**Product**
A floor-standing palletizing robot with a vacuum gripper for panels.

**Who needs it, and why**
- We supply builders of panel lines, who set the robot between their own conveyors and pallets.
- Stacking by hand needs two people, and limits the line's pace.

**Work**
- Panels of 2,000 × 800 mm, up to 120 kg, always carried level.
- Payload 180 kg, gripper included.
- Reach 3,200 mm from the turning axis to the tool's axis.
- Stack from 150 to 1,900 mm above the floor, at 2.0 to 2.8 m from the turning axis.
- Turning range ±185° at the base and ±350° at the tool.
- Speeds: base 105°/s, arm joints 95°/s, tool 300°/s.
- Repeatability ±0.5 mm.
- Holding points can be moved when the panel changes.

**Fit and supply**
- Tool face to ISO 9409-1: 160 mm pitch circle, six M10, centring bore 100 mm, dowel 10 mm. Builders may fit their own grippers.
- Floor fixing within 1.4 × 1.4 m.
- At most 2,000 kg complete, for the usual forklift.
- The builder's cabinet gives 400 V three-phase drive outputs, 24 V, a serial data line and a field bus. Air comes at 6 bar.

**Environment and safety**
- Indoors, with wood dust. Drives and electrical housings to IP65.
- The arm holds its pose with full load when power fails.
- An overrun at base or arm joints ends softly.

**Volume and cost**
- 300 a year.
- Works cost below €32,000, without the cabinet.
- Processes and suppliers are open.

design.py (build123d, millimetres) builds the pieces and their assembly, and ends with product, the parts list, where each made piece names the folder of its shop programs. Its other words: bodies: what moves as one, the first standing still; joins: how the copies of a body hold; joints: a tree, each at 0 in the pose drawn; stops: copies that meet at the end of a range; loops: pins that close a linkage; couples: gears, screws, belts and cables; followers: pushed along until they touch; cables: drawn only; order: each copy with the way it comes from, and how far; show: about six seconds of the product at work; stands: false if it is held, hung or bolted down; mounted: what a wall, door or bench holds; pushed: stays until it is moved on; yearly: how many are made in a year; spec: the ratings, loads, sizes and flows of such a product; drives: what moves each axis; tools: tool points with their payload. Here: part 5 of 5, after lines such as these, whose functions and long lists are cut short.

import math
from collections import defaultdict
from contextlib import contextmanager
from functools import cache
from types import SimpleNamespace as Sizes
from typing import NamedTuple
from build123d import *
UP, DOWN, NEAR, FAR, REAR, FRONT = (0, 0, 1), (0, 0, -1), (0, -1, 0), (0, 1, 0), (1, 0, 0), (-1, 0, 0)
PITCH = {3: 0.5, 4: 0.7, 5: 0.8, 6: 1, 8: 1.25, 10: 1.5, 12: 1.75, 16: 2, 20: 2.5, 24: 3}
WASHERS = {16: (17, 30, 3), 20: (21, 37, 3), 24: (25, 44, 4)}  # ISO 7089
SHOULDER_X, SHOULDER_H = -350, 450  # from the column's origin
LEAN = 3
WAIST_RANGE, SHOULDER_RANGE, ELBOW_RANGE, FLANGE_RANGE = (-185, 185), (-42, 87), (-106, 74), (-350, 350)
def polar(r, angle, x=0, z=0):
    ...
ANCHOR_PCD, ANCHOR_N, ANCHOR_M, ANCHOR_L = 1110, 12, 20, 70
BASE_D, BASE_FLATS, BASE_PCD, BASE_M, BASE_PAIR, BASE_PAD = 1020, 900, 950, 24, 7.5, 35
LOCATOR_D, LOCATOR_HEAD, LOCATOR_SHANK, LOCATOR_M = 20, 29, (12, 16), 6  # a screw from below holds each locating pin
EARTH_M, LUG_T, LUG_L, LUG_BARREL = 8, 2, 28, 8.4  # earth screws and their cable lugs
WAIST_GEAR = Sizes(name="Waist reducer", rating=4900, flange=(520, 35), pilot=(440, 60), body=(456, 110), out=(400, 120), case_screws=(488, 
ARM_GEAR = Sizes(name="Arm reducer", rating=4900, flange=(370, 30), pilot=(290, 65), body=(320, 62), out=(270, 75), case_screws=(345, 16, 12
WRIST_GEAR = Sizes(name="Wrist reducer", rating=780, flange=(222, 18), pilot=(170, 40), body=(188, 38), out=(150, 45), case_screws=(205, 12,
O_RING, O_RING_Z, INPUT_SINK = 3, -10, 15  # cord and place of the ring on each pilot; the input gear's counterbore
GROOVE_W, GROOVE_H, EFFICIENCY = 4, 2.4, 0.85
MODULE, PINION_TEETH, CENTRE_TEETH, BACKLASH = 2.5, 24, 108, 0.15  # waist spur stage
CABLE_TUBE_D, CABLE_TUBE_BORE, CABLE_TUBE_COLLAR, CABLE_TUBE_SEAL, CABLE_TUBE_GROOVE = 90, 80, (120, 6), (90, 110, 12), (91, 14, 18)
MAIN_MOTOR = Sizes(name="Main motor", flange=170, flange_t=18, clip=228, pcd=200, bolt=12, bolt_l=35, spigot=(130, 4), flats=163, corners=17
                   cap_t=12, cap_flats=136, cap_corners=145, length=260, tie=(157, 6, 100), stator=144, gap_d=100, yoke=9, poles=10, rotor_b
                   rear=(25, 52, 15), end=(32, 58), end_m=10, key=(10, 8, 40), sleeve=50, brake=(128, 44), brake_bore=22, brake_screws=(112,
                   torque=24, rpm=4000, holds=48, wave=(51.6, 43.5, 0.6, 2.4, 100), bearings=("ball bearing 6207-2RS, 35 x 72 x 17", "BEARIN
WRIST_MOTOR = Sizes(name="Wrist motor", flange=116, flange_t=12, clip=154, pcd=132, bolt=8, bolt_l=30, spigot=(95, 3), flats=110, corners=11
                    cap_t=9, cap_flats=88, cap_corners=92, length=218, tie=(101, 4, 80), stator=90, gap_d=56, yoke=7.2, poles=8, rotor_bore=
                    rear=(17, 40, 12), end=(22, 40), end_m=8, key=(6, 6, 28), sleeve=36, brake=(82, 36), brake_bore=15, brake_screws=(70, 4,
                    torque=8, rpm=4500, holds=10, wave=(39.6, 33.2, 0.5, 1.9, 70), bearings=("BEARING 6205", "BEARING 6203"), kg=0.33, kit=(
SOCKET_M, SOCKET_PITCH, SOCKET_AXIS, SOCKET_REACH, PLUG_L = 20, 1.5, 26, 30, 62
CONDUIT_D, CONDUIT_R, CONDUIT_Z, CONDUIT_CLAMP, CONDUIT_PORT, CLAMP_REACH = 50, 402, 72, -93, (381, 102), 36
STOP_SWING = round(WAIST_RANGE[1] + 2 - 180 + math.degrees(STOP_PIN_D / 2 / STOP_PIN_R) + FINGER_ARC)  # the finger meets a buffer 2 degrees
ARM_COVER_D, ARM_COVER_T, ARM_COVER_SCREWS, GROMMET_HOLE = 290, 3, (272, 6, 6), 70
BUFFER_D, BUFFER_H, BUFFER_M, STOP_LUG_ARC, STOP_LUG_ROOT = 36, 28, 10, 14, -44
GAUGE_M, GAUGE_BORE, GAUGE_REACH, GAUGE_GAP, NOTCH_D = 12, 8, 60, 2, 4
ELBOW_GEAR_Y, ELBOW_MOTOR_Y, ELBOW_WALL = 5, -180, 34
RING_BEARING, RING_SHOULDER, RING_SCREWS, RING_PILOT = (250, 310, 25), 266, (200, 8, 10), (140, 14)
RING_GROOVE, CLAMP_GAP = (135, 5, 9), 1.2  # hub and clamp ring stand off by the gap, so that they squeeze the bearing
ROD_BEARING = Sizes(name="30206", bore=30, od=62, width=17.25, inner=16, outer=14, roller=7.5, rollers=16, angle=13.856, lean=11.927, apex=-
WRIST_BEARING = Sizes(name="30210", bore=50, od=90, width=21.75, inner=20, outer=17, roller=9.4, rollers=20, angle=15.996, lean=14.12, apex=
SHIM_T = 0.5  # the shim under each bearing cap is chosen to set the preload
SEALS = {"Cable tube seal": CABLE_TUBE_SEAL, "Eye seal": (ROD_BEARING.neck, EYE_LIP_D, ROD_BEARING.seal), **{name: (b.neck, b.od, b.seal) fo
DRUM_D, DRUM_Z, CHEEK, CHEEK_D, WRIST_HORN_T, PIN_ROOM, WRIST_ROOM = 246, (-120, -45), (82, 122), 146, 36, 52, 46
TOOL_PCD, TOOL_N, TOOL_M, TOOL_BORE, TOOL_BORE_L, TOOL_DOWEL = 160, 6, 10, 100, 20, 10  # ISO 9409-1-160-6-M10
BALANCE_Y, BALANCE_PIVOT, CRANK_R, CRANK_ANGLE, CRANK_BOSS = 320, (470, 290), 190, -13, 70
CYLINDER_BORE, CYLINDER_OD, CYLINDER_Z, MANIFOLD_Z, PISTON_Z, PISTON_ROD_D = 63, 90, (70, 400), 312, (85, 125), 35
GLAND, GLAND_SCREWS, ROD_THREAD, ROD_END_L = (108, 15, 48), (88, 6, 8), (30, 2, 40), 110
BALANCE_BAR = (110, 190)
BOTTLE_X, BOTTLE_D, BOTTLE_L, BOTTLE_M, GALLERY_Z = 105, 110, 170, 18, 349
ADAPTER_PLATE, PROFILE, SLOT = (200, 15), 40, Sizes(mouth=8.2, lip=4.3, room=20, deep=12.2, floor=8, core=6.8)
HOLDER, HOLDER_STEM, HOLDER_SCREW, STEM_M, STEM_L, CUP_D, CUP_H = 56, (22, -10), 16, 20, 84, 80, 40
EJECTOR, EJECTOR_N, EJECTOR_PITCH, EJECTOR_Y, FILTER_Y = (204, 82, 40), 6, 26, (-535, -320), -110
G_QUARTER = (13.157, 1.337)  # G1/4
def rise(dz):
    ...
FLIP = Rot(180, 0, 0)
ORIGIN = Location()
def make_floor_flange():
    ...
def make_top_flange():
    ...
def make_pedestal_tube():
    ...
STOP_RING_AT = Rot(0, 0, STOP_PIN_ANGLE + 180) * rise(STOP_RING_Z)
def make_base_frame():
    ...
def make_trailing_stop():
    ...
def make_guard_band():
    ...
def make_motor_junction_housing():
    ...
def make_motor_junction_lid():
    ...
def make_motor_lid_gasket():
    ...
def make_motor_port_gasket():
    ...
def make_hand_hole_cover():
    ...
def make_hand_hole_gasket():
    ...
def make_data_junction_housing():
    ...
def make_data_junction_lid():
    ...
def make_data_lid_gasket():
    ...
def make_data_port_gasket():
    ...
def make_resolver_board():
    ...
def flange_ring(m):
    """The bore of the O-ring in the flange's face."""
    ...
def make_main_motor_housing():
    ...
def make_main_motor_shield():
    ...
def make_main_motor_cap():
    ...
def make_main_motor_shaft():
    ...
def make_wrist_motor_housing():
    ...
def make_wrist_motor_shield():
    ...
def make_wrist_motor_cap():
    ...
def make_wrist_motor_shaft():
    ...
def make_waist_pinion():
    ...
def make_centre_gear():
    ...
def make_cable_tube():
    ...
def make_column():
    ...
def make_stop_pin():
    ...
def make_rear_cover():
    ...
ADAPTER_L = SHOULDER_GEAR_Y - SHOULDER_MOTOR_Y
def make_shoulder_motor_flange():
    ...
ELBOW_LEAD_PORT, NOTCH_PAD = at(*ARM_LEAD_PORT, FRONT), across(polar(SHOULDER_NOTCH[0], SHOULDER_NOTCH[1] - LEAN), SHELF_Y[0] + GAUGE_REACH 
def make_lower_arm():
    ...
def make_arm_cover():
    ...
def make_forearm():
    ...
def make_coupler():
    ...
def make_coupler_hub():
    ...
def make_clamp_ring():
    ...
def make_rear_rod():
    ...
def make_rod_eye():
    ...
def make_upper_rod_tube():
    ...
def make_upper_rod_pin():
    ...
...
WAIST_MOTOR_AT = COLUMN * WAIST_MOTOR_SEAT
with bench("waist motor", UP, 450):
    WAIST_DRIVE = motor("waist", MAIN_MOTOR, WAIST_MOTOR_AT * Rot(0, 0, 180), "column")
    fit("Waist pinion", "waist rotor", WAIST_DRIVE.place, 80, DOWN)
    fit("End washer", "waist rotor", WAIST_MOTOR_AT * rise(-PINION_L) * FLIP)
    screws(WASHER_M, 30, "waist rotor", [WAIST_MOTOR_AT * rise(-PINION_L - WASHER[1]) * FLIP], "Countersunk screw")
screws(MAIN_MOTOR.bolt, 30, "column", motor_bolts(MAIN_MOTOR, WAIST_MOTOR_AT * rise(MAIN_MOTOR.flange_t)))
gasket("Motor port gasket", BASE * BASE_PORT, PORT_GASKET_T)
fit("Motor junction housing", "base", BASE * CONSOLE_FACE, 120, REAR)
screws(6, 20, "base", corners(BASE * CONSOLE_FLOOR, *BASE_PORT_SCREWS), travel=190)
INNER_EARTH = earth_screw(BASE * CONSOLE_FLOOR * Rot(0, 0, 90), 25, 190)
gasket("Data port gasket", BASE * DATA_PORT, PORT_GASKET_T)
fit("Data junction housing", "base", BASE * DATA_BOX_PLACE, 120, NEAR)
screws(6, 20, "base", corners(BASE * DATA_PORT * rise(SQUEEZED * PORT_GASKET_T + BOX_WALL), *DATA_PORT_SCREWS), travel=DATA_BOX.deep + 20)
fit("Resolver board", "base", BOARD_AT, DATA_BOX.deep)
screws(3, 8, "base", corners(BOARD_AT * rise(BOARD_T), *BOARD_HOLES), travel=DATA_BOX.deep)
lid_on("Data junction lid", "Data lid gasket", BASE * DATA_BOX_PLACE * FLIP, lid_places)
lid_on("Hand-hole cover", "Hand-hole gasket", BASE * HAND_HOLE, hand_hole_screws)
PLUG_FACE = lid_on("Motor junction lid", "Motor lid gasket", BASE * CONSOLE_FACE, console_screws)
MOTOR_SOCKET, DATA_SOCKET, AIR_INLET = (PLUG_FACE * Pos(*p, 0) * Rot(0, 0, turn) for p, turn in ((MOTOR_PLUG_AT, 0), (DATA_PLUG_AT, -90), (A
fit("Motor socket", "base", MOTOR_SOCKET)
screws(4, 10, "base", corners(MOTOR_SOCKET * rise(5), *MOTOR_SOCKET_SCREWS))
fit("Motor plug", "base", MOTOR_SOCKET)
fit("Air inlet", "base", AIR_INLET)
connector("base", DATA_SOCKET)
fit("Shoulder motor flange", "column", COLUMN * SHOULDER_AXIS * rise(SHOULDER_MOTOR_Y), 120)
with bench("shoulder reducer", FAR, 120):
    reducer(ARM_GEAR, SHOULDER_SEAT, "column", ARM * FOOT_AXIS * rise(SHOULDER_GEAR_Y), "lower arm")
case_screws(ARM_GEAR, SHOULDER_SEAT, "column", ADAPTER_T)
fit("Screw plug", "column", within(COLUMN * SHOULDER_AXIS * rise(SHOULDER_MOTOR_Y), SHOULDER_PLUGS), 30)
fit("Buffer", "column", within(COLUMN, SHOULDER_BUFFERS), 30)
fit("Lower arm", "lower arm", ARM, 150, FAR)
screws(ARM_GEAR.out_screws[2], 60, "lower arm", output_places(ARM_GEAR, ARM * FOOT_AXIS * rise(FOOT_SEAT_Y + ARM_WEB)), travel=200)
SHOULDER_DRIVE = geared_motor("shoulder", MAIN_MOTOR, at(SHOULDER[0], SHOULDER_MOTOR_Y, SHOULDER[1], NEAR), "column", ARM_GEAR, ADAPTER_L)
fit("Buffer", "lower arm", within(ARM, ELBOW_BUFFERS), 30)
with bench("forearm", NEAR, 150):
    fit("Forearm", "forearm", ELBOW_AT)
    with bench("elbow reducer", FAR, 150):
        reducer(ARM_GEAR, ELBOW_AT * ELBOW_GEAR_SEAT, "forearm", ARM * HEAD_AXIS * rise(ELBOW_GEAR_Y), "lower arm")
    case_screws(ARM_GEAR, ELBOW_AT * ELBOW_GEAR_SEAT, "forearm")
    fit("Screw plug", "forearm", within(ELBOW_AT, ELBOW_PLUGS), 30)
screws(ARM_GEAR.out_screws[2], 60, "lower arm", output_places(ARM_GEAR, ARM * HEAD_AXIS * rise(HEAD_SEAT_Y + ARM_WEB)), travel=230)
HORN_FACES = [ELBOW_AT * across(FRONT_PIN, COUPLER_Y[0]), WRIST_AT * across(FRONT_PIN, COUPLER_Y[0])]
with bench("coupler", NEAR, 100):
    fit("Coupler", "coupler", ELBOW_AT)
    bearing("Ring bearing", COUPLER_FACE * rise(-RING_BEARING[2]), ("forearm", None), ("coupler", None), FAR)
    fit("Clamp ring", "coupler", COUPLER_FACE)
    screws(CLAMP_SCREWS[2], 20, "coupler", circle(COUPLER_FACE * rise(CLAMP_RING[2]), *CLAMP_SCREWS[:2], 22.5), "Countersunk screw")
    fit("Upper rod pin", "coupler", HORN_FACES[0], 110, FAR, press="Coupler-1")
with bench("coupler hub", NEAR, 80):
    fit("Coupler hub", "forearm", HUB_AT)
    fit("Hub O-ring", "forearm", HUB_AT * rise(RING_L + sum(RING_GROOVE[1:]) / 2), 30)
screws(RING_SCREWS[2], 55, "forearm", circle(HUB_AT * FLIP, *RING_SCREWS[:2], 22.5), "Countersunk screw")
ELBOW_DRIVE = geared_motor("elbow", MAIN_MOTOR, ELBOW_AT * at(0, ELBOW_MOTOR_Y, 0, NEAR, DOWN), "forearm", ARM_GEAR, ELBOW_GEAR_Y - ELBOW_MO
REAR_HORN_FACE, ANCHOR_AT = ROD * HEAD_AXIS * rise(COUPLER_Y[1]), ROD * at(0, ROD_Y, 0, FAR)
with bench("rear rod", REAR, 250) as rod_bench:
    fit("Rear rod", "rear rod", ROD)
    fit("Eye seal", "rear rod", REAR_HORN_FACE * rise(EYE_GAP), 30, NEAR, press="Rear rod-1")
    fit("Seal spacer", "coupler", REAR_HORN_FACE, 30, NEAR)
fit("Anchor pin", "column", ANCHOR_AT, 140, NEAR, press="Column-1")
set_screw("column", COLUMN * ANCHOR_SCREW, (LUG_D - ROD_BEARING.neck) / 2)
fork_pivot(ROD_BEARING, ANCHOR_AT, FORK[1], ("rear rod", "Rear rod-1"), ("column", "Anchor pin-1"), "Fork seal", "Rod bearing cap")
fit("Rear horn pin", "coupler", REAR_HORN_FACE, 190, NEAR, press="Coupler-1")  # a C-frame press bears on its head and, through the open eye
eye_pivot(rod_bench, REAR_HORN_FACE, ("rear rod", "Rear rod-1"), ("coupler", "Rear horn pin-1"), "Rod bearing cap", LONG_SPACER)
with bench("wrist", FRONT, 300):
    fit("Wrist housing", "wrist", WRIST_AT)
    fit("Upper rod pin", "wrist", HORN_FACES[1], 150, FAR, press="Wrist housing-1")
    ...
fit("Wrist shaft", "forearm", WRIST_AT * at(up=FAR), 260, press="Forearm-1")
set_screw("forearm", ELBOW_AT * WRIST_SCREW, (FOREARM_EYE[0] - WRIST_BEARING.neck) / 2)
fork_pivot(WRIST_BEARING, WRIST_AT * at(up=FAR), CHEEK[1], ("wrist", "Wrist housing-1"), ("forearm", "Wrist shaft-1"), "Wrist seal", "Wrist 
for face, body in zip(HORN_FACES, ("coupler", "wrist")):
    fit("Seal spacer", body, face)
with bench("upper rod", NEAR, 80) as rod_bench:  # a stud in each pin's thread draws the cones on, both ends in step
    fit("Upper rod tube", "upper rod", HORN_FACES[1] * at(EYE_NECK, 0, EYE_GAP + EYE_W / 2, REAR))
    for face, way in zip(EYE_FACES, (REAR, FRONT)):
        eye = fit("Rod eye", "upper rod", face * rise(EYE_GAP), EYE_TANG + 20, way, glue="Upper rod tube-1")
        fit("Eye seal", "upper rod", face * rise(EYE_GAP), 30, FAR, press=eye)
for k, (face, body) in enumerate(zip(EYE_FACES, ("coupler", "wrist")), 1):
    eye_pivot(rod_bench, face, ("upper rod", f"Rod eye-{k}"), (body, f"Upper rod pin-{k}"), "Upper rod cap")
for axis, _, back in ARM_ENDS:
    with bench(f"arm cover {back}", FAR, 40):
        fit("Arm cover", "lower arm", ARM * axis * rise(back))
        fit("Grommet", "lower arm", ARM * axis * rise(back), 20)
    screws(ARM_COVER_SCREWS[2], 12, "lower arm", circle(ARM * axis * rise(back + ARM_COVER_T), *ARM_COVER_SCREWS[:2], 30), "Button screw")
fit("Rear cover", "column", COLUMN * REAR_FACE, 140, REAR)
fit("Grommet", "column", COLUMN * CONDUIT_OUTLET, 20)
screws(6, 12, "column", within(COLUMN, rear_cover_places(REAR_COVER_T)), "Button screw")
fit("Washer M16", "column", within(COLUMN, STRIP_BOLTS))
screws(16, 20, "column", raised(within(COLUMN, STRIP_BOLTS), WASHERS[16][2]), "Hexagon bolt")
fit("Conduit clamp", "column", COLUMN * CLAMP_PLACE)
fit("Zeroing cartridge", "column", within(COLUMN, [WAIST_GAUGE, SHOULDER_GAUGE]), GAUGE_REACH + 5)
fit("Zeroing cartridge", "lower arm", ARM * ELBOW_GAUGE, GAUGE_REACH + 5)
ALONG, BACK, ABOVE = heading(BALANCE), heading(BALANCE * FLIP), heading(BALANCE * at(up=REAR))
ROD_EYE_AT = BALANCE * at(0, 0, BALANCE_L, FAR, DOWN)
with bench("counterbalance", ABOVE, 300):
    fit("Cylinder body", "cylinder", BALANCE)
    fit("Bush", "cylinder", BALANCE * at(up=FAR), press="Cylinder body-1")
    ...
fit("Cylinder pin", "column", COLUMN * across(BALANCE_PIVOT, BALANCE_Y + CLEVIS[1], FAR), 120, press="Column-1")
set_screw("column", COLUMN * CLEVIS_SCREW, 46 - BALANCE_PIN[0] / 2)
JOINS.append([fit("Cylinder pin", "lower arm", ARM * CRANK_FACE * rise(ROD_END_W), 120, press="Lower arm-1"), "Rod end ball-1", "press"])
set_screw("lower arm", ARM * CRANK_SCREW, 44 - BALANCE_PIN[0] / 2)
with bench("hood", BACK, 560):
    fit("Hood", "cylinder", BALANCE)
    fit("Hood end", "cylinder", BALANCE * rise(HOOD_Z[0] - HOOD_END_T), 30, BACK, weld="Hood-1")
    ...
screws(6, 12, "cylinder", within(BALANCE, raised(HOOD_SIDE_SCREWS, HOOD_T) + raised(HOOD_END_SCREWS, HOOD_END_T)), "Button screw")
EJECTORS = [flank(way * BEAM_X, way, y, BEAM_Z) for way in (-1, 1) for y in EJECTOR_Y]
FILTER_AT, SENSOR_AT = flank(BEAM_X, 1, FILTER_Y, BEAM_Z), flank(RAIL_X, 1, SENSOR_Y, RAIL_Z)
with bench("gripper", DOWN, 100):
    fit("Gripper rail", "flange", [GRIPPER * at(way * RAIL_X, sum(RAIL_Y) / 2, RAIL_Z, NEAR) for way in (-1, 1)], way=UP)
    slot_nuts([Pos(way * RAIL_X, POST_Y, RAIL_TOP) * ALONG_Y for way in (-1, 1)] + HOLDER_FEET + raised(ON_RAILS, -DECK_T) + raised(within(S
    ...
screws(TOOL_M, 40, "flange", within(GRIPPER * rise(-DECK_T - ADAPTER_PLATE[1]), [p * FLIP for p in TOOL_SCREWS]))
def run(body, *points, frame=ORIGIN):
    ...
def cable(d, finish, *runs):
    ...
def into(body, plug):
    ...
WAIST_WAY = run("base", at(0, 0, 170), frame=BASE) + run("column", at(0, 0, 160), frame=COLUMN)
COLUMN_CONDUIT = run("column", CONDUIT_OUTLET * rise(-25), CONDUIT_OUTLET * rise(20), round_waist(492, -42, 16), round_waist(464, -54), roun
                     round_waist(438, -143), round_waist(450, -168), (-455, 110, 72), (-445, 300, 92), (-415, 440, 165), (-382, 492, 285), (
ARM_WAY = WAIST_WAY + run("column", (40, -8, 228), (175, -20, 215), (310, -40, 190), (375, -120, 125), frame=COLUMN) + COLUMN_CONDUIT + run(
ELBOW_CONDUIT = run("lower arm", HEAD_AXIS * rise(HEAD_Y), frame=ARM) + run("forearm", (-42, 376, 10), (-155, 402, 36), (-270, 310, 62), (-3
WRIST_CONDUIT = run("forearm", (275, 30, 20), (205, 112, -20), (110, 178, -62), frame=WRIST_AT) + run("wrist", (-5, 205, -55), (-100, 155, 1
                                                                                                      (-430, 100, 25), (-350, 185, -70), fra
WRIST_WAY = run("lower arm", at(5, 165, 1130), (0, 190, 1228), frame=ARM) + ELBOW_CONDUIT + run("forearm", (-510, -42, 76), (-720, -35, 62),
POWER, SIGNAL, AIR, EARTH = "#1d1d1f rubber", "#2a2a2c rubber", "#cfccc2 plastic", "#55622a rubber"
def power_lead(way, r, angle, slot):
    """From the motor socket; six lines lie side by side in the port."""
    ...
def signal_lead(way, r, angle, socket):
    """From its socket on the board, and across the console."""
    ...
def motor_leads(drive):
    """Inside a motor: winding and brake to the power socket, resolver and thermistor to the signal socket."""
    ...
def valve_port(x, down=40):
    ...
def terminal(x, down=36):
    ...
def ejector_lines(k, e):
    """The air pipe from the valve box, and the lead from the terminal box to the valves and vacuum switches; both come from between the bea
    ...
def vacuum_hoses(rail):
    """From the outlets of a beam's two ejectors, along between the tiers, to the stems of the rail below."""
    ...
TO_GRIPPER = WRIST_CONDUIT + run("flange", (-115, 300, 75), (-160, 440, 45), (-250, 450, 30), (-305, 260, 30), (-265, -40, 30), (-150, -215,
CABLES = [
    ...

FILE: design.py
    cable(7, EARTH, run("base", INNER_EARTH), run("base", (495, -25, 135), (540, -90, 140), frame=BASE), run("base", MOTOR_SOCKET * Pos(0, 42, -14))),
    cable(7, EARTH, run("base", OUTER_EARTH, (372, 408, 730), (365, 410, 400), (345, 440, 110), (335, 560, 10), (400, 760, 4), (540, 830, 4))),
    *(lead for drive in (WAIST_DRIVE, SHOULDER_DRIVE, ELBOW_DRIVE, FLANGE_DRIVE) for lead in motor_leads(drive)),
    cable(CONDUIT_D, POWER, COLUMN_CONDUIT), cable(42, POWER, ELBOW_CONDUIT), cable(42, POWER, WRIST_CONDUIT),
    cable(12, POWER, power_lead(WAIST_WAY, 29, 0, 0), run("column", (0, 12, 270), (-75, -8, 318), frame=COLUMN), into("column", WAIST_DRIVE.plugs[0])),
    cable(8, SIGNAL, signal_lead(WAIST_WAY, 29, 90, 0), run("column", (-10, 18, 310), (-70, -10, 372), frame=COLUMN), into("column", WAIST_DRIVE.plugs[1])),
    cable(12, POWER, power_lead(WAIST_WAY, 29, 180, 3), run("column", (-80, -30, 215), (-140, -120, 235), (-225, -195, 300), frame=COLUMN), into("column", SHOULDER_DRIVE.plugs[0])),
    cable(8, SIGNAL, signal_lead(WAIST_WAY, 29, 230, 1), run("column", (-75, -50, 200), (-135, -150, 215), (-238, -240, 305), frame=COLUMN), into("column", SHOULDER_DRIVE.plugs[1])),
    cable(12, POWER, power_lead(ARM_WAY, 12, 0, 1), run("lower arm", (-30, 170, 900), ELBOW_LEAD_PORT * Pos(0, 7, 0), (-190, 90, 1000), frame=ARM), run("forearm", (-90, -120, -215), (-110, -250, -205), (-175, -330, -185), (-185, -360, -125), frame=ELBOW_AT),
          into("forearm", ELBOW_DRIVE.plugs[0])),
    cable(8, SIGNAL, signal_lead(ARM_WAY, 12, 60, 2), run("lower arm", (-30, 185, 900), ELBOW_LEAD_PORT * Pos(0, -7, 0), (-200, 100, 990), frame=ARM), run("forearm", (-130, -100, -210), (-205, -270, -180), (-200, -390, -125), frame=ELBOW_AT),
          into("forearm", ELBOW_DRIVE.plugs[1])),
    cable(10, POWER, power_lead(ARM_WAY + WRIST_WAY + WRIST_CONDUIT[:4], 12, 120, 2), run("wrist", (-70, 150, 50), frame=WRIST_AT), into("wrist", FLANGE_DRIVE.plugs[0])),
    cable(8, SIGNAL, signal_lead(ARM_WAY + WRIST_WAY + WRIST_CONDUIT[:4], 12, 180, 3), run("wrist", (-60, 155, 80), frame=WRIST_AT), into("wrist", FLANGE_DRIVE.plugs[1])),
    cable(12, SIGNAL, power_lead(ARM_WAY + WRIST_WAY + TO_GRIPPER, 12, 240, 4), run("flange", (-40, -560, -52), terminal(88, 20) * FLIP, frame=GRIPPER)),
    cable(12, SIGNAL, into("base", AIR_INLET * rise(-9)), power_lead(ARM_WAY + WRIST_WAY + TO_GRIPPER, 12, 300, 5)[1:], run("flange", (20, -400, -105), (150, -210, -112), FILTER_AT * FILTER_PORTS[0] * FLIP, frame=GRIPPER)),
    cable(12, AIR, run("flange", FILTER_AT * FILTER_PORTS[1], (190, -25, -90), (110, -70, -118), (90, -450, -118), valve_port(-4, 44) * FLIP, frame=GRIPPER)),
    cable(6, SIGNAL, run("flange", terminal(88), (0, -640, -34), valve_port(-76, 16) * FLIP, frame=GRIPPER)),
    *(lead for k, e in enumerate(EJECTORS) for lead in ejector_lines(k, e)),
    cable(8, AIR, run("flange", terminal(4), (-70, -300, -80), (0, 250, -85), (150, 560, -70), (215, 700, 10), (248, 800, 46), SENSOR_AT * SENSOR_SOCKET * FLIP, frame=GRIPPER)),
    *vacuum_hoses(-1), *vacuum_hoses(1)]


def copies(name, piece):
    return [place * piece for place in PLACES[name]]


if __name__ == "__main__":
    assembly = Compound(children=[
        *copies("Floor flange", make_floor_flange()),  # Floor flange
        *copies("Pedestal tube", make_pedestal_tube()),  # Pedestal tube
        *copies("Top flange", make_top_flange()),  # Top flange
        *copies("Anchor stud", make_stud(ANCHOR_M, ANCHOR_L)),  # Anchor stud
        *copies("Washer M20", make_washer(20)),  # Washer M20
        *copies("Nut M20", make_nut(20)),  # Nut M20
        *copies("Cable clip", make_cable_clip()),  # Cable clip
        *copies("Round locating pin", make_locating_pin(False)),  # Round locating pin
        *copies("Cap screw M6x25", make_cap_screw(6, 25)),  # Cap screw M6x25
        *copies("Flat locating pin", make_locating_pin(True)),  # Flat locating pin
        *copies("Column", make_column()),  # Column
        *copies("Stop pin", make_stop_pin()),  # Stop pin
        *copies("Cable tube seal", make_shaft_seal(*SEALS["Cable tube seal"])),  # Cable tube seal
        *copies("Waist input hub", make_input_hub()),  # Waist input hub
        *copies("Waist reducer case", make_reducer_case(WAIST_GEAR)),  # Waist reducer case
        *copies("Waist reducer output", make_reducer_output(WAIST_GEAR)),  # Waist reducer output
        *copies("Waist reducer O-ring", make_o_ring(o_ring_bore(WAIST_GEAR), O_RING)),  # Waist reducer O-ring
        *copies("Centre gear", make_centre_gear()),  # Centre gear
        *copies("Cap screw M8x30", make_cap_screw(8, 30)),  # Cap screw M8x30
        *copies("Cap screw M16x60", make_cap_screw(16, 60)),  # Cap screw M16x60
        *copies("Base frame", make_base_frame()),  # Base frame
        *copies("Cable tube", make_cable_tube()),  # Cable tube
        *copies("Cable tube O-ring", make_o_ring(CABLE_TUBE_GROOVE[0], O_RING)),  # Cable tube O-ring
        *copies("Buffer", make_buffer()),  # Buffer
        *copies("Trailing stop", make_trailing_stop()),  # Trailing stop
        *copies("Guard band", make_guard_band()),  # Guard band
        *copies("Button screw M5x12", make_button_screw(5, 12)),  # Button screw M5x12
        *copies("Washer M24", make_washer(24)),  # Washer M24
        *copies("Hexagon bolt M24x100", make_hexagon_bolt(24, 100)),  # Hexagon bolt M24x100
        *copies("Nut M24", make_nut(24)),  # Nut M24
        *copies("Cable lug", make_cable_lug()),  # Cable lug
        *copies("Cap screw M8x16", make_cap_screw(8, 16)),  # Cap screw M8x16
        *copies("Screw plug", make_screw_plug()),  # Screw plug
        *copies("Main motor housing", make_main_motor_housing()),  # Main motor housing
        *copies("Main motor stator", make_stator(MAIN_MOTOR)),  # Main motor stator
        *copies("Main motor winding", make_winding(MAIN_MOTOR)),  # Main motor winding
        *copies("Main motor shaft", make_main_motor_shaft()),  # Main motor shaft
        *copies("Main motor rotor", make_rotor(MAIN_MOTOR)),  # Main motor rotor
        *copies("Bearing 6207 inner ring", make_ball_bearing_inner(*MAIN_MOTOR.front)),  # Bearing 6207 inner ring
        *copies("Bearing 6207 outer ring", make_ball_bearing_outer(*MAIN_MOTOR.front)),  # Bearing 6207 outer ring
        *copies("Bearing 6205 inner ring", make_ball_bearing_inner(*MAIN_MOTOR.rear)),  # Bearing 6205 inner ring
        *copies("Bearing 6205 outer ring", make_ball_bearing_outer(*MAIN_MOTOR.rear)),  # Bearing 6205 outer ring
        *copies("Main motor wave washer", make_wave_washer(MAIN_MOTOR)),  # Main motor wave washer
        *copies("Main motor shield", make_main_motor_shield()),  # Main motor shield
        *copies("Main motor brake key", make_key(*MAIN_MOTOR.brake_key)),  # Main motor brake key
        *copies("Main motor brake", make_brake_body(MAIN_MOTOR)),  # Main motor brake
        *copies("Main motor brake disc", make_brake_disc(MAIN_MOTOR)),  # Main motor brake disc
        *copies("Cap screw M6x50", make_cap_screw(6, 50)),  # Cap screw M6x50
        *copies("Main motor resolver stator", make_resolver_stator(MAIN_MOTOR)),  # Main motor resolver stator
        *copies("Main motor resolver rotor", make_resolver_rotor(MAIN_MOTOR)),  # Main motor resolver rotor
        *copies("Main motor cap", make_main_motor_cap()),  # Main motor cap
        *copies("Cap screw M6x100", make_cap_screw(6, 100)),  # Cap screw M6x100
        *copies("Main motor seal", make_shaft_seal(*MAIN_MOTOR.seal)),  # Main motor seal
        *copies("Main motor O-ring", make_o_ring(flange_ring(MAIN_MOTOR), O_RING)),  # Main motor O-ring
        *copies("Main motor key", make_key(*MAIN_MOTOR.key)),  # Main motor key
        *copies("Angled socket", make_angled_socket()),  # Angled socket
        *copies("Round plug", make_round_plug()),  # Round plug
        *copies("Waist pinion", make_waist_pinion()),  # Waist pinion
        *copies("End washer", make_end_washer()),  # End washer
        *copies("Countersunk screw M10x30", make_countersunk_screw(10, 30)),  # Countersunk screw M10x30
        *copies("Cap screw M12x30", make_cap_screw(12, 30)),  # Cap screw M12x30
        *copies("Motor port gasket", make_motor_port_gasket()),  # Motor port gasket
        *copies("Motor junction housing", make_motor_junction_housing()),  # Motor junction housing
        *copies("Cap screw M6x20", make_cap_screw(6, 20)),  # Cap screw M6x20
        *copies("Cap screw M8x25", make_cap_screw(8, 25)),  # Cap screw M8x25
        *copies("Motor lid gasket", make_motor_lid_gasket()),  # Motor lid gasket
        *copies("Motor junction lid", make_motor_junction_lid()),  # Motor junction lid
        *copies("Button screw M6x16", make_button_screw(6, 16)),  # Button screw M6x16
        *copies("Data port gasket", make_data_port_gasket()),  # Data port gasket
        *copies("Data junction housing", make_data_junction_housing()),  # Data junction housing
        *copies("Resolver board", make_resolver_board()),  # Resolver board
        *copies("Cap screw M3x8", make_cap_screw(3, 8)),  # Cap screw M3x8
        *copies("Data lid gasket", make_data_lid_gasket()),  # Data lid gasket
        *copies("Data junction lid", make_data_junction_lid()),  # Data junction lid
        *copies("Hand-hole gasket", make_hand_hole_gasket()),  # Hand-hole gasket
        *copies("Hand-hole cover", make_hand_hole_cover()),  # Hand-hole cover
        *copies("Motor socket", make_motor_socket()),  # Motor socket
        *copies("Cap screw M4x10", make_cap_screw(4, 10)),  # Cap screw M4x10
        *copies("Motor plug", make_motor_plug()),  # Motor plug
        *copies("Air inlet", make_air_inlet()),  # Air inlet
        *copies("Shoulder motor flange", make_shoulder_motor_flange()),  # Shoulder motor flange
        *copies("Arm reducer case", make_reducer_case(ARM_GEAR)),  # Arm reducer case
        *copies("Arm reducer output", make_reducer_output(ARM_GEAR)),  # Arm reducer output
        *copies("Arm reducer O-ring", make_o_ring(o_ring_bore(ARM_GEAR), O_RING)),  # Arm reducer O-ring
        *copies("Cap screw M12x75", make_cap_screw(12, 75)),  # Cap screw M12x75
        *copies("Lower arm", make_lower_arm()),  # Lower arm
        *copies("Shoulder input gear", make_input_gear(MAIN_MOTOR, ARM_GEAR, ADAPTER_L)),  # Shoulder input gear
        *copies("Cap screw M10x50", make_cap_screw(10, 50)),  # Cap screw M10x50
        *copies("Cap screw M12x35", make_cap_screw(12, 35)),  # Cap screw M12x35
        *copies("Forearm", make_forearm()),  # Forearm
        *copies("Cap screw M12x55", make_cap_screw(12, 55)),  # Cap screw M12x55
        *copies("Coupler", make_coupler()),  # Coupler
        *copies("Ring bearing inner ring", make_ring_bearing_inner()),  # Ring bearing inner ring
        *copies("Ring bearing outer ring", make_ring_bearing_outer()),  # Ring bearing outer ring
        *copies("Clamp ring", make_clamp_ring()),  # Clamp ring
        *copies("Countersunk screw M6x20", make_countersunk_screw(6, 20)),  # Countersunk screw M6x20
        *copies("Upper rod pin", make_upper_rod_pin()),  # Upper rod pin
        *copies("Coupler hub", make_coupler_hub()),  # Coupler hub
        *copies("Hub O-ring", make_o_ring(RING_GROOVE[0], O_RING)),  # Hub O-ring
        *copies("Countersunk screw M10x55", make_countersunk_screw(10, 55)),  # Countersunk screw M10x55
        *copies("Elbow input gear", make_input_gear(MAIN_MOTOR, ARM_GEAR, ELBOW_GEAR_Y - ELBOW_MOTOR_Y)),  # Elbow input gear
        *copies("Cap screw M10x140", make_cap_screw(10, 140)),  # Cap screw M10x140
        *copies("Rear rod", make_rear_rod()),  # Rear rod
        *copies("Eye seal", make_shaft_seal(*SEALS["Eye seal"])),  # Eye seal
        *copies("Seal spacer", make_seal_spacer()),  # Seal spacer
        *copies("Anchor pin", make_anchor_pin()),  # Anchor pin
        *copies("Set screw M10x20", make_set_screw(10, 20)),  # Set screw M10x20
        *copies("Fork seal", make_shaft_seal(*SEALS["Fork seal"])),  # Fork seal
        *copies("Bearing 30206 inner ring", make_taper_inner(ROD_BEARING)),  # Bearing 30206 inner ring
        *copies("Bearing 30206 outer ring", make_taper_outer(ROD_BEARING)),  # Bearing 30206 outer ring
        *copies("Shim 62", make_shim(ROD_BEARING)),  # Shim 62
        *copies("Rod bearing cap", make_rod_bearing_cap()),  # Rod bearing cap
        *copies("Countersunk screw M5x20", make_countersunk_screw(5, 20)),  # Countersunk screw M5x20
        *copies("Rear horn pin", make_rear_horn_pin()),  # Rear horn pin
        *copies("Long spacer", make_long_spacer()),  # Long spacer
        *copies("Wrist housing", make_wrist_housing()),  # Wrist housing
        *copies("Wrist reducer case", make_reducer_case(WRIST_GEAR)),  # Wrist reducer case
        *copies("Wrist reducer output", make_reducer_output(WRIST_GEAR)),  # Wrist reducer output
        *copies("Wrist reducer O-ring", make_o_ring(o_ring_bore(WRIST_GEAR), O_RING)),  # Wrist reducer O-ring
        *copies("Cap screw M8x35", make_cap_screw(8, 35)),  # Cap screw M8x35
        *copies("Output hub", make_output_hub()),  # Output hub
        *copies("Tool flange", make_tool_flange()),  # Tool flange
        *copies("Cap screw M10x80", make_cap_screw(10, 80)),  # Cap screw M10x80

        *copies("Long zeroing cartridge", make_zeroing_cartridge(LONG_GAUGE_REACH)),  # Long zeroing cartridge
        *copies("Wrist motor housing", make_wrist_motor_housing()),  # Wrist motor housing
        *copies("Wrist motor stator", make_stator(WRIST_MOTOR)),  # Wrist motor stator
        *copies("Wrist motor winding", make_winding(WRIST_MOTOR)),  # Wrist motor winding
        *copies("Wrist motor shaft", make_wrist_motor_shaft()),  # Wrist motor shaft
        *copies("Wrist motor rotor", make_rotor(WRIST_MOTOR)),  # Wrist motor rotor
        *copies("Bearing 6203 inner ring", make_ball_bearing_inner(*WRIST_MOTOR.rear)),  # Bearing 6203 inner ring
        *copies("Bearing 6203 outer ring", make_ball_bearing_outer(*WRIST_MOTOR.rear)),  # Bearing 6203 outer ring
        *copies("Wrist motor wave washer", make_wave_washer(WRIST_MOTOR)),  # Wrist motor wave washer
        *copies("Wrist motor shield", make_wrist_motor_shield()),  # Wrist motor shield
        *copies("Wrist motor brake key", make_key(*WRIST_MOTOR.brake_key)),  # Wrist motor brake key
        *copies("Wrist motor brake", make_brake_body(WRIST_MOTOR)),  # Wrist motor brake
        *copies("Wrist motor brake disc", make_brake_disc(WRIST_MOTOR)),  # Wrist motor brake disc
        *copies("Cap screw M4x40", make_cap_screw(4, 40)),  # Cap screw M4x40
        *copies("Wrist motor resolver stator", make_resolver_stator(WRIST_MOTOR)),  # Wrist motor resolver stator
        *copies("Wrist motor resolver rotor", make_resolver_rotor(WRIST_MOTOR)),  # Wrist motor resolver rotor
        *copies("Wrist motor cap", make_wrist_motor_cap()),  # Wrist motor cap
        *copies("Cap screw M4x80", make_cap_screw(4, 80)),  # Cap screw M4x80
        *copies("Wrist motor seal", make_shaft_seal(*WRIST_MOTOR.seal)),  # Wrist motor seal
        *copies("Wrist motor O-ring", make_o_ring(flange_ring(WRIST_MOTOR), O_RING)),  # Wrist motor O-ring
        *copies("Wrist motor key", make_key(*WRIST_MOTOR.key)),  # Wrist motor key
        *copies("Flange input gear", make_input_gear(WRIST_MOTOR, WRIST_GEAR, DRUM_Z[1] - DRUM_Z[0])),  # Flange input gear
        *copies("Cap screw M8x40", make_cap_screw(8, 40)),  # Cap screw M8x40
        *copies("Wrist shaft", make_wrist_shaft()),  # Wrist shaft
        *copies("Wrist seal", make_shaft_seal(*SEALS["Wrist seal"])),  # Wrist seal
        *copies("Bearing 30210 inner ring", make_taper_inner(WRIST_BEARING)),  # Bearing 30210 inner ring
        *copies("Bearing 30210 outer ring", make_taper_outer(WRIST_BEARING)),  # Bearing 30210 outer ring
        *copies("Shim 90", make_shim(WRIST_BEARING)),  # Shim 90
        *copies("Wrist bearing cap", make_wrist_bearing_cap()),  # Wrist bearing cap
        *copies("Upper rod tube", make_upper_rod_tube()),  # Upper rod tube
        *copies("Rod eye", make_rod_eye()),  # Rod eye
        *copies("Upper rod cap", make_rod_bearing_cap()),  # Upper rod cap
        *copies("Arm cover", make_arm_cover()),  # Arm cover
        *copies("Grommet", make_grommet()),  # Grommet
        *copies("Button screw M6x12", make_button_screw(6, 12)),  # Button screw M6x12
        *copies("Rear cover", make_rear_cover()),  # Rear cover
        *copies("Washer M16", make_washer(16)),  # Washer M16
        *copies("Hexagon bolt M16x20", make_hexagon_bolt(16, 20)),  # Hexagon bolt M16x20
        *copies("Conduit clamp", make_conduit_clamp()),  # Conduit clamp
        *copies("Zeroing cartridge", make_zeroing_cartridge(GAUGE_REACH)),  # Zeroing cartridge
        *copies("Cylinder body", make_cylinder_body()),  # Cylinder body
        *copies("Bush", make_bush()),  # Bush
        *copies("Piston rod", make_piston_rod()),  # Piston rod
        *copies("Piston seal", make_cup_seal(PISTON_GROOVE[0], CYLINDER_BORE, PISTON_GROOVE[2] - PISTON_GROOVE[1])),  # Piston seal
        *copies("Cylinder gland", make_cylinder_gland()),  # Cylinder gland
        *copies("Rod seal", make_cup_seal(*ROD_SEAL)),  # Rod seal
        *copies("Rod wiper", make_cup_seal(*ROD_WIPER)),  # Rod wiper
        *copies("Gland O-ring", make_o_ring(GLAND_GROOVE[0], O_RING)),  # Gland O-ring
        *copies("Rod end", make_rod_end()),  # Rod end
        *copies("Rod end ball", make_rod_end_ball()),  # Rod end ball
        *copies("Accumulator", make_accumulator()),  # Accumulator
        *copies("Fill coupling", make_fill_coupling()),  # Fill coupling
        *copies("Rupture plug", make_rupture_plug()),  # Rupture plug
        *copies("Cylinder pin", make_cylinder_pin()),  # Cylinder pin
        *copies("Hood", make_hood()),  # Hood
        *copies("Hood end", make_hood_end()),  # Hood end
        *copies("Hood strap", make_hood_strap()),  # Hood strap
        *copies("Hood strip", make_hood_strip()),  # Hood strip
        *copies("Gripper rail", make_gripper_rail()),  # Gripper rail
        *copies("Slot nut", make_slot_nut()),  # Slot nut
        *copies("Gripper cross beam", make_gripper_cross_beam()),  # Gripper cross beam
        *copies("Flange screw M8x50", make_flange_screw(8, 50)),  # Flange screw M8x50
        *copies("Gripper post", make_gripper_post()),  # Gripper post
        *copies("Gripper beam", make_gripper_beam()),  # Gripper beam
        *copies("Wide upright", make_wide_upright()),  # Wide upright
        *copies("Narrow upright", make_narrow_upright()),  # Narrow upright
        *copies("Cap screw M8x20", make_cap_screw(8, 20)),  # Cap screw M8x20
        *copies("Cap screw M8x50", make_cap_screw(8, 50)),  # Cap screw M8x50
        *copies("Gripper deck", make_gripper_deck()),  # Gripper deck
        *copies("Flange screw M8x140", make_flange_screw(8, 140)),  # Flange screw M8x140
        *copies("Gripper plate", make_gripper_plate()),  # Gripper plate
        *copies("Tool dowel", make_dowel(TOOL_DOWEL, 35)),  # Tool dowel
        *copies("Ejector", make_ejector()),  # Ejector
        *copies("Panel sensor", make_panel_sensor()),  # Panel sensor
        *copies("Valve box", make_valve_box()),  # Valve box
        *copies("Terminal box", make_terminal_box()),  # Terminal box
        *copies("Air filter", make_air_filter()),  # Air filter
        *copies("Cup holder", make_cup_holder()),  # Cup holder
        *copies("Cup stem", make_cup_stem()),  # Cup stem
        *copies("Suction cup", make_suction_cup()),  # Suction cup
        *copies("Cap screw M10x40", make_cap_screw(10, 40)),  # Cap screw M10x40
    ])

BLUE, BLACK, GREY, ZINC, STEEL, ALLOY, RUBBER = "#2a6db5 paint", "#2b2b2d paint", "#8b8e90 paint", "zinc steel", "ground steel", "aluminium", "black rubber"
IRON, CAST_ALLOY, PLATE, SHEET, BAR_ALLOY, SECTION, SHAFT_STEEL = "ductile iron", "aluminium A356", "structural steel S355", "steel DC01", "aluminium 6061-T6", "aluminium 6063-T6", "alloy steel 42CrMo4"
MADE = [(PLATE, BLUE, "Floor flange, Pedestal tube, Top flange"), (PLATE, "blackened steel", "Trailing stop"), (IRON, BLUE, "Base frame, Column, Lower arm"), (CAST_ALLOY, BLUE, "Coupler, Rear rod, Wrist housing"),
        (CAST_ALLOY, BLACK, "Forearm, Motor junction housing, Data junction housing, Main motor housing, Main motor shield, Main motor cap, Wrist motor housing, Wrist motor shield, Wrist motor cap"),
        (SHEET, BLACK, "Guard band, Hood, Hood end, Hood strap"), ("mild steel S235", BLACK, "Hood strip"), (SHEET, GREY, "Rear cover"), (SHEET, BLUE, "Arm cover"),
        ("aluminium 5052-H32", BLACK, "Motor junction lid, Data junction lid"), ("rubber NBR", RUBBER, "Motor port gasket, Data port gasket, Motor lid gasket, Data lid gasket"), ("FR4", "green plastic", "Resolver board"),
        (SHAFT_STEEL, STEEL, "Main motor shaft, Wrist motor shaft, Upper rod pin, Anchor pin, Wrist shaft, Cylinder pin, Stop pin"), (SHAFT_STEEL, BLUE, "Rear horn pin"), (SHAFT_STEEL, "chrome", "Piston rod"),
        ("case-hardening steel 16MnCr5", STEEL, "Waist pinion, Centre gear"), ("steel C45", STEEL, "Cable tube, Seal spacer, Long spacer, End washer"),
        ("steel C45", "blackened steel", "Coupler hub, Clamp ring, Tool flange"), (IRON, BLUE, "Shoulder motor flange"), (IRON, BLACK, "Cylinder body, Cylinder gland"),
        (BAR_ALLOY, BLUE, "Rod bearing cap, Wrist bearing cap, Output hub"), (BAR_ALLOY, BLACK, "Rod eye"), (SECTION, BLACK, "Upper rod tube"), (BAR_ALLOY, ALLOY, "Gripper plate"),
        (SECTION, ALLOY, "Gripper beam, Gripper post, Gripper cross beam, Gripper rail"), (SECTION, "#55575a anodised aluminium", "Cup holder"),
        ("aluminium 5052-H32", BLACK, "Hand-hole cover"), ("rubber NBR", RUBBER, "Hand-hole gasket"), (BAR_ALLOY, ALLOY, "Gripper deck"), (BAR_ALLOY, "#3a3a3c anodised aluminium", "Wide upright, Narrow upright")]
PIECES = {name: {"folder": name.lower().replace(" ", "_").replace("-", "_"), "material": material, "finish": finish} for material, finish, names in MADE for name in names.split(", ")}
PIECES["Upper rod cap"] = {**PIECES["Rod bearing cap"], "finish": GREY}
PIECES["Piston rod"]["threads"] = [{"male": True, "d": ROD_THREAD[0], "pitch": ROD_THREAD[1], "from": [0, 0, ROD_TIP], "to": [0, 0, BALANCE_L - ROD_END_L + 4]}]


def thread(place, d, pitch, length, male=True):
    return {"male": male, "d": d, "pitch": pitch, "from": spot(place), "to": spot(place * rise(-length))}


def buy(name, sold_as, material, finish, grams, *threads):
    PIECES[name] = {"bought": sold_as, "material": material, "finish": finish, "grams": round(grams, 1), **({"threads": list(threads)} if threads else {})}


def holes(features):
    return [thread(h.at, h.d, h.pitch, h.depth, False) for h in features]


for name, standard in {**FASTENERS, "Anchor stud": f"ROD M{ANCHOR_M}x{ANCHOR_L}", **{f"Washer M{m}": f"ISO7089 M{m}" for m in WASHERS}, **{f"Nut M{m}": f"ISO4032 M{m}" for m in (ANCHOR_M, BASE_M)}}.items():
    PIECES[name] = {"bought": standard, "finish": "blackened steel" if name.startswith(("Cap", "Set")) else ZINC}
PIECES["Tool dowel"] = {"bought": f"ISO2338 {TOOL_DOWEL}x35"}
for length in (50, 140):
    buy(f"Flange screw M8x{length}", FASTENERS[f"Flange screw M8x{length}"], "steel", ZINC, 10 + 0.38 * length, thread(rise(28 - length), 8, PITCH[8], 28))
for name, head, grams in (("Round", "round", 79), ("Flat", "flattened", 56)):
    buy(f"{name} locating pin", f"hardened locating pin, {head} head {LOCATOR_D} g6, shank {LOCATOR_SHANK[0]} h6, tapped M{LOCATOR_M}", "steel", STEEL, grams, *holes(LOCATOR_THREAD))
buy("Cable lug", f"tubular cable lug M{EARTH_M}, 16 mm2", "copper", "tin", 8)
for name, bore in (("Main motor", flange_ring(MAIN_MOTOR)), ("Wrist motor", flange_ring(WRIST_MOTOR)), ("Hub", RING_GROOVE[0]), ("Cable tube", CABLE_TUBE_GROOVE[0]), ("Gland", GLAND_GROOVE[0])):
    PIECES[f"{name} O-ring"] = {"bought": f"ORING {bore}x{O_RING}", "finish": RUBBER}
for gear in (WAIST_GEAR, ARM_GEAR, WRIST_GEAR):
    gear.sold_as = f"cycloidal reducer with main bearings, {gear.flange[0]} across, ratio {gear.ratio}, {gear.rating} N m"
    buy(f"{gear.name} case", gear.sold_as, "steel", BLUE if gear is WRIST_GEAR else "blackened steel", 1000 * gear.kg[0])
    buy(f"{gear.name} output", gear.sold_as, "steel", STEEL, 1000 * gear.kg[1], *holes(reducer_threads(gear)))
    buy(f"{gear.name} O-ring", f"O-ring {o_ring_bore(gear):.0f} x {O_RING}, NBR", "rubber NBR", RUBBER, gear.pilot[0] / 36)
buy("Waist input hub", WAIST_GEAR.sold_as, "steel", STEEL, 5900, *holes(HUB_THREADS))
for name, gear, grams in (("Shoulder", ARM_GEAR, 750), ("Elbow", ARM_GEAR, 1200), ("Flange", WRIST_GEAR, 290)):
    buy(f"{name} input gear", gear.sold_as, "steel", STEEL, grams)
for m in (MAIN_MOTOR, WRIST_MOTOR):
    kit, brake, resolver = f"frameless servo motor {m.stator} x {m.stack[1] - m.stack[0]}, {m.torque} N m, 400 V, {m.rpm} rpm, with thermistor", f"spring-applied servo holding brake {m.holds} N m, 24 V", f"frameless resolver {m.resolver[1]} x {m.resolver[2]}, 7 V, 10 kHz"
    for (part, material, finish), grams in zip((("stator", "electrical steel", "grey steel"), ("winding", "copper", "copper"), ("rotor", "steel and NdFeB", "nickel")), m.kit):
        buy(f"{m.name} {part}", kit, material, finish, grams)
    for part, sold_as, material, finish, grams in (("brake", brake, "steel", ZINC, 2900), ("brake disc", brake, "steel", "blackened steel", 350), ("resolver stator", resolver, "steel", STEEL, 200),
                                                   ("resolver rotor", resolver, "steel", "copper", 120)):
        buy(f"{m.name} {part}", sold_as, material, finish, grams * m.kg)
    od, bore, t, _, newtons = m.wave
    buy(f"{m.name} wave washer", f"wave spring washer for bearing {ball_bearing_name(m.rear)[-4:]}, {od} x {bore} x {t}, {newtons} N", "spring steel", "bright steel", (od ** 2 - bore ** 2) * t / 162)
    PIECES[f"{m.name} wave washer"]["flexible"] = True
    for part, key in (("key", m.key), ("brake key", m.brake_key)):
        buy(f"{m.name} {part}", "parallel key DIN6885 A {} x {} x {}, steel C45".format(*key), "steel C45", "bright steel", math.prod(key) / 136)
    for sizes, sold_as in zip((m.front, m.rear), m.bearings):
        for ring, share in (("inner", 0.25), ("outer", 0.75)):
            buy(f"{ball_bearing_name(sizes)} {ring} ring", sold_as, "bearing steel", STEEL, share * sizes[1] ** 2 * sizes[2] / 310)
for name, sizes in {**SEALS, "Main motor seal": MAIN_MOTOR.seal, "Wrist motor seal": WRIST_MOTOR.seal}.items():
    buy(name, "rotary shaft seal {} x {} x {}, type A, nbr".format(*sizes), "rubber", RUBBER, (sizes[1] ** 2 - sizes[0] ** 2) * sizes[2] / 580)
for b in (ROD_BEARING, WRIST_BEARING):
    buy(f"Shim {b.od}", f"shim ring {b.shim} x {b.od} x {SHIM_T}, steel, DIN 988", "steel", "bright steel", (b.od ** 2 - b.shim ** 2) * SHIM_T / 162)
    for ring, grams in zip(("outer", "inner"), b.grams):
        buy(f"Bearing {b.name} {ring} ring", f"taper roller bearing {b.name}, {b.bore} x {b.od} x {b.width}", "bearing steel 100Cr6", STEEL, grams)
for ring, grams in (("inner", 2400), ("outer", 2600)):
    buy(f"Ring bearing {ring} ring", "crossed roller bearing {} x {} x {}, sealed".format(*RING_BEARING), "bearing steel", STEEL, grams)
for ring, grams, threads in (("", 1400, [thread(ROD_END_MOUTH, *ROD_THREAD[:2], ROD_THREAD[2] + 5, False)]), (" ball", 250, [])):
    buy(f"Rod end{ring}", "hydraulic rod end with spherical bearing, bore 35, M30x2", "steel", ZINC, grams, *threads)
SOCKET_THREAD = thread(ORIGIN, SOCKET_M, SOCKET_PITCH, 9)
buy("Angled socket", "circular connector M23, angled, swivelling socket, 630 V, 30 A", "zinc", "nickel", 95, SOCKET_THREAD, thread(SOCKET_NOSE, 23, 1, PLUG_GRIP))
buy("Round plug", "circular connector M23, keyed plug with cord grip, 630 V, 30 A", "zinc", "nickel", 110, thread(ORIGIN, 23, 1, PLUG_GRIP, False))
for name, grams in (("Motor socket", 380), ("Motor plug", 520)):
    buy(name, "heavy-duty connector 24 B with locking levers and cable gland, 690 V, 40 A", "aluminium", "#6f7173 paint", grams)
buy("Air inlet", "push-in elbow M20x1.5, 12 mm tube, 10 bar", "brass", "nickel", 80, SOCKET_THREAD)
buy("Screw plug", "screw plug DIN908 M16x1.5, steel, hexagon socket 8, with seal", "mild steel S235", ZINC, 22, thread(ORIGIN, 16, 1.5, 12))
buy("Slot nut", "T-slot nut for profile, slot 8, M8, steel", "mild steel", ZINC, 12.6, thread(rise(1.2), 8, PITCH[8], 7.6, False))
buy("Conduit clamp", f"conduit holder for {CONDUIT_D} mm corrugated conduit, M10 stud", "PA6", "black plastic", 90, thread(ORIGIN, 10, PITCH[10], 18))
buy("Cable clip", "rubber-lined P-clip for a 26 mm cable, M8 hole", "steel", ZINC, 35)
buy("Grommet", f"rubber grommet for a {GROMMET_HOLE} mm hole, {ARM_COVER_T} mm panel", "rubber", RUBBER, 18)
buy("Buffer", f"polyurethane stop buffer {BUFFER_D} x {BUFFER_H}, M{BUFFER_M} stud", "rubber", RUBBER, 55, thread(ORIGIN, BUFFER_M, PITCH[BUFFER_M], 15))
for name, reach in (("Zeroing cartridge", GAUGE_REACH), ("Long zeroing cartridge", LONG_GAUGE_REACH)):
    buy(name, f"gauge cartridge with cap for axis mastering, M{GAUGE_M}, pin {reach:g}", "steel", ZINC, 55 + reach / 10, thread(ORIGIN, GAUGE_M, PITCH[GAUGE_M], 12))
buy("Bush", "wrapped composite bush 35 x 39 x 50", "steel", "bronze", 88)
buy("Accumulator", "diaphragm accumulator 0.75 l, 250 bar, nitrogen, M18x1.5", "steel", BLACK, 2800, thread(ORIGIN, BOTTLE_M, 1.5, 14))
buy("Piston seal", f"hydraulic piston seal {PISTON_GROOVE[0]} x {CYLINDER_BORE} x 8, polyurethane u-cup, 400 bar", "rubber", "blue rubber", 7)
buy("Rod seal", "hydraulic rod seal {} x {} x {}, polyurethane u-cup, 400 bar".format(*ROD_SEAL), "rubber", "blue rubber", 6)
buy("Rod wiper", "hydraulic rod wiper {} x {} x {}, polyurethane, metal case".format(*ROD_WIPER), "rubber", "blue rubber", 9)
buy("Fill coupling", "hydraulic test coupling with check valve and cap, M16x1.5, 630 bar", "steel", ZINC, 85, thread(ORIGIN, 16, 1.5, 12))
buy("Rupture plug", "rupture disc plug M16x1.5, opens at 240 bar", "steel", ZINC, 55, thread(ORIGIN, 16, 1.5, 12))
buy("Cup stem", "spring plunger for a suction cup, M20x1.5, G1/4, with push-in fitting 8", "steel", "#8a8376 steel", 210, thread(rise(PROFILE + 4), STEM_M, 1.5, PROFILE + 4),
    thread(rise(-STEM_L - 6) * FLIP, *G_QUARTER, 10, False))
buy("Suction cup", f"vacuum suction cup {CUP_D} mm, bell-shaped, nitrile, G1/4 male, 170 N", "rubber", "#4a443a rubber", 85, thread(rise(8), *G_QUARTER, 8))
buy("Ejector", f"terminal of {EJECTOR_N} compact vacuum ejectors, each with suction valve open and blow-off valve closed without current, check valve and vacuum switch, 24 V 9 W", "aluminium", "#38393b paint", 1100)
buy("Air filter", "compressed-air filter regulator with gauge, on its bracket, 10 bar", "aluminium", "#a9a79f paint", 420)
buy("Valve box", "main air valve, open without current, and manifold with two pressure switches, in its box, 24 V 5 W", "aluminium", "#a9a79f paint", 1500, *holes(BOX_THREADS))
buy("Terminal box", "field-bus node in its terminal box, 24 V 3 W", "aluminium", "#38393b paint", 900, *holes(BOX_THREADS))
buy("Panel sensor", "panel sensor with sprung feeler on guide rods, 24 V 1 W", "aluminium", "#77756e paint", 1200)


def hinge(name, on, moves, place, axis, **more):
    return {"name": name, "type": "hinge", "on": on, "moves": moves, "at": spot(place), "axis": list(axis), **more}


def geared(follows, drive, ratio, first, second):
    return {"follows": follows, "drive": drive, "ratio": ratio, "between": [first, second], "unit": True}


def drive(joint, unit, ratio, speed):
    rated = round(unit.m.torque * ratio * EFFICIENCY, -1)
    return {"joint": joint, "by": unit.by, "rated": rated, "peak": 2.5 * rated, "speed": speed, "brake": True}


def balance_length(shoulder):
    return math.dist(polar(CRANK_R, CRANK_ANGLE + LEAN + shoulder, SHOULDER_X, SHOULDER_H), BALANCE_PIVOT)


product = {
    "name": "Four-axis palletizing robot, 180 kg, on a pedestal with a vacuum gripper",
    "yearly": 300,
    "pieces": PIECES,
    "bodies": dict(BODIES),
    "joins": JOINS,

    "joints": [hinge("waist", "base", "column", COLUMN, UP, range=WAIST_RANGE),
               hinge("trailing stop", "base", "trailing stop", BASE * STOP_RING_AT, UP, range=(-STOP_SWING, STOP_SWING)),
               hinge("shoulder", "column", "lower arm", ARM, NEAR, range=SHOULDER_RANGE, after={"elbow": 23}),
               hinge("elbow", "lower arm", "forearm", ELBOW_AT, NEAR, range=ELBOW_RANGE, after={"shoulder": 46}),
               # The loops below set the swing of coupler, rods, wrist and cylinder; they do not turn all round
               hinge("coupler", "forearm", "coupler", ELBOW_AT, NEAR),
               hinge("rear rod", "column", "rear rod", ANCHOR_AT, NEAR),
               hinge("wrist pivot", "forearm", "wrist", WRIST_AT, NEAR),
               hinge("upper rod", "coupler", "upper rod", HORN_FACES[0], NEAR),
               hinge("flange", "wrist", "flange", GRIPPER, UP, range=FLANGE_RANGE),
               hinge("cylinder", "column", "cylinder", BALANCE, NEAR),
               {"name": "piston", "type": "slide", "on": "cylinder", "moves": "piston", "at": spot(BALANCE * GLAND_FACE), "axis": ALONG,
                "range": [-2, round(balance_length(SHOULDER_RANGE[1]) - BALANCE_L + 2)]},
               hinge("centre gear", "column", "centre gear", CENTRE_GEAR_AT, UP),
               hinge("waist rotor", "column", "waist rotor", WAIST_MOTOR_AT, UP),
               hinge("shoulder rotor", "column", "shoulder rotor", ARM, NEAR),
               hinge("elbow rotor", "forearm", "elbow rotor", ELBOW_AT, NEAR),
               hinge("flange rotor", "wrist", "flange rotor", GRIPPER, UP)],
    "stops": [{"joint": "trailing stop", "at": way * STOP_SWING, "between": ["Trailing stop-1", f"Buffer-{k + 1}"]} for k, way in enumerate((-1, 1))],
    "followers": [{"joint": "trailing stop", "between": ["Trailing stop-1", "Stop pin-1"], "pushed": True}],
    "loops": [{"between": ["rear rod", "coupler"], "at": spot(REAR_HORN_FACE), "axis": list(NEAR)},
              {"between": ["upper rod", "wrist"], "at": spot(HORN_FACES[1]), "axis": list(NEAR)},
              {"between": ["piston", "lower arm"], "at": spot(ROD_EYE_AT), "axis": list(NEAR)}],
    "couples": [geared("centre gear", "waist", WAIST_GEAR.ratio, "Waist input hub-1", "Waist reducer output-1"),
                {"follows": "waist rotor", "drive": "centre gear", "ratio": -CENTRE_TEETH / PINION_TEETH, "between": ["Waist pinion-1", "Centre gear-1"]},
                geared("shoulder rotor", "shoulder", ARM_GEAR.ratio, "Shoulder input gear-1", "Arm reducer output-1"),
                geared("elbow rotor", "elbow", -ARM_GEAR.ratio, "Elbow input gear-1", "Arm reducer output-2"),
                geared("flange rotor", "flange", WRIST_GEAR.ratio, "Flange input gear-1", "Wrist reducer output-1")],
    "drives": [drive("waist", WAIST_DRIVE, WAIST_GEAR.ratio * CENTRE_TEETH / PINION_TEETH, 105),
               drive("shoulder", SHOULDER_DRIVE, ARM_GEAR.ratio, 95),
               drive("elbow", ELBOW_DRIVE, ARM_GEAR.ratio, 95),
               drive("flange", FLANGE_DRIVE, WRIST_GEAR.ratio, 300)],
    # The payload includes the gripper, which leaves 120 kg for panels.
    "tools": [{"on": "Tool flange-1", "at": spot(GRIPPER), "payload_kg": 180}],
    "cables": CABLES,
    "order": ORDER,  # the harness is threaded and pinned into its plugs, and oil is filled, between these steps
    "show": [{"move": {"shoulder": 28, "elbow": 12}, "seconds": 1.1},
             {"move": {"shoulder": 0, "elbow": 5}, "seconds": 0.9},
             {"move": {"waist": -185, "flange": 90}, "seconds": 1.9},
             {"move": {"shoulder": 45, "elbow": 10}, "seconds": 1},
             {"move": {"waist": 0, "shoulder": 0, "elbow": 0, "flange": 0}, "seconds": 1.9}],
    "stands": False,
    "mounted": ["Floor flange-1", *(f"Anchor stud-{k + 1}" for k in range(ANCHOR_N))],
    "spec": {"grams": 1650000, "volts": 400, "ip": 65, "mates": [["Tool flange-1", f"PCD {TOOL_PCD}"]],
             "loads": [{"on": "Tool flange-1", "newtons": 1770, "way": list(DOWN), "at": spot(GRIPPER)}, {"in": "Cylinder body-1", "bar": BALANCE_BAR[1]}],
             "flows": [{"of": "oil", "bar": BALANCE_BAR[1], "in": spot(BALANCE * BOTTLE_PLACES[0] * rise(10)), "out": spot(BALANCE * Pos(24, 0, 250)), "bore": 6}]},
}
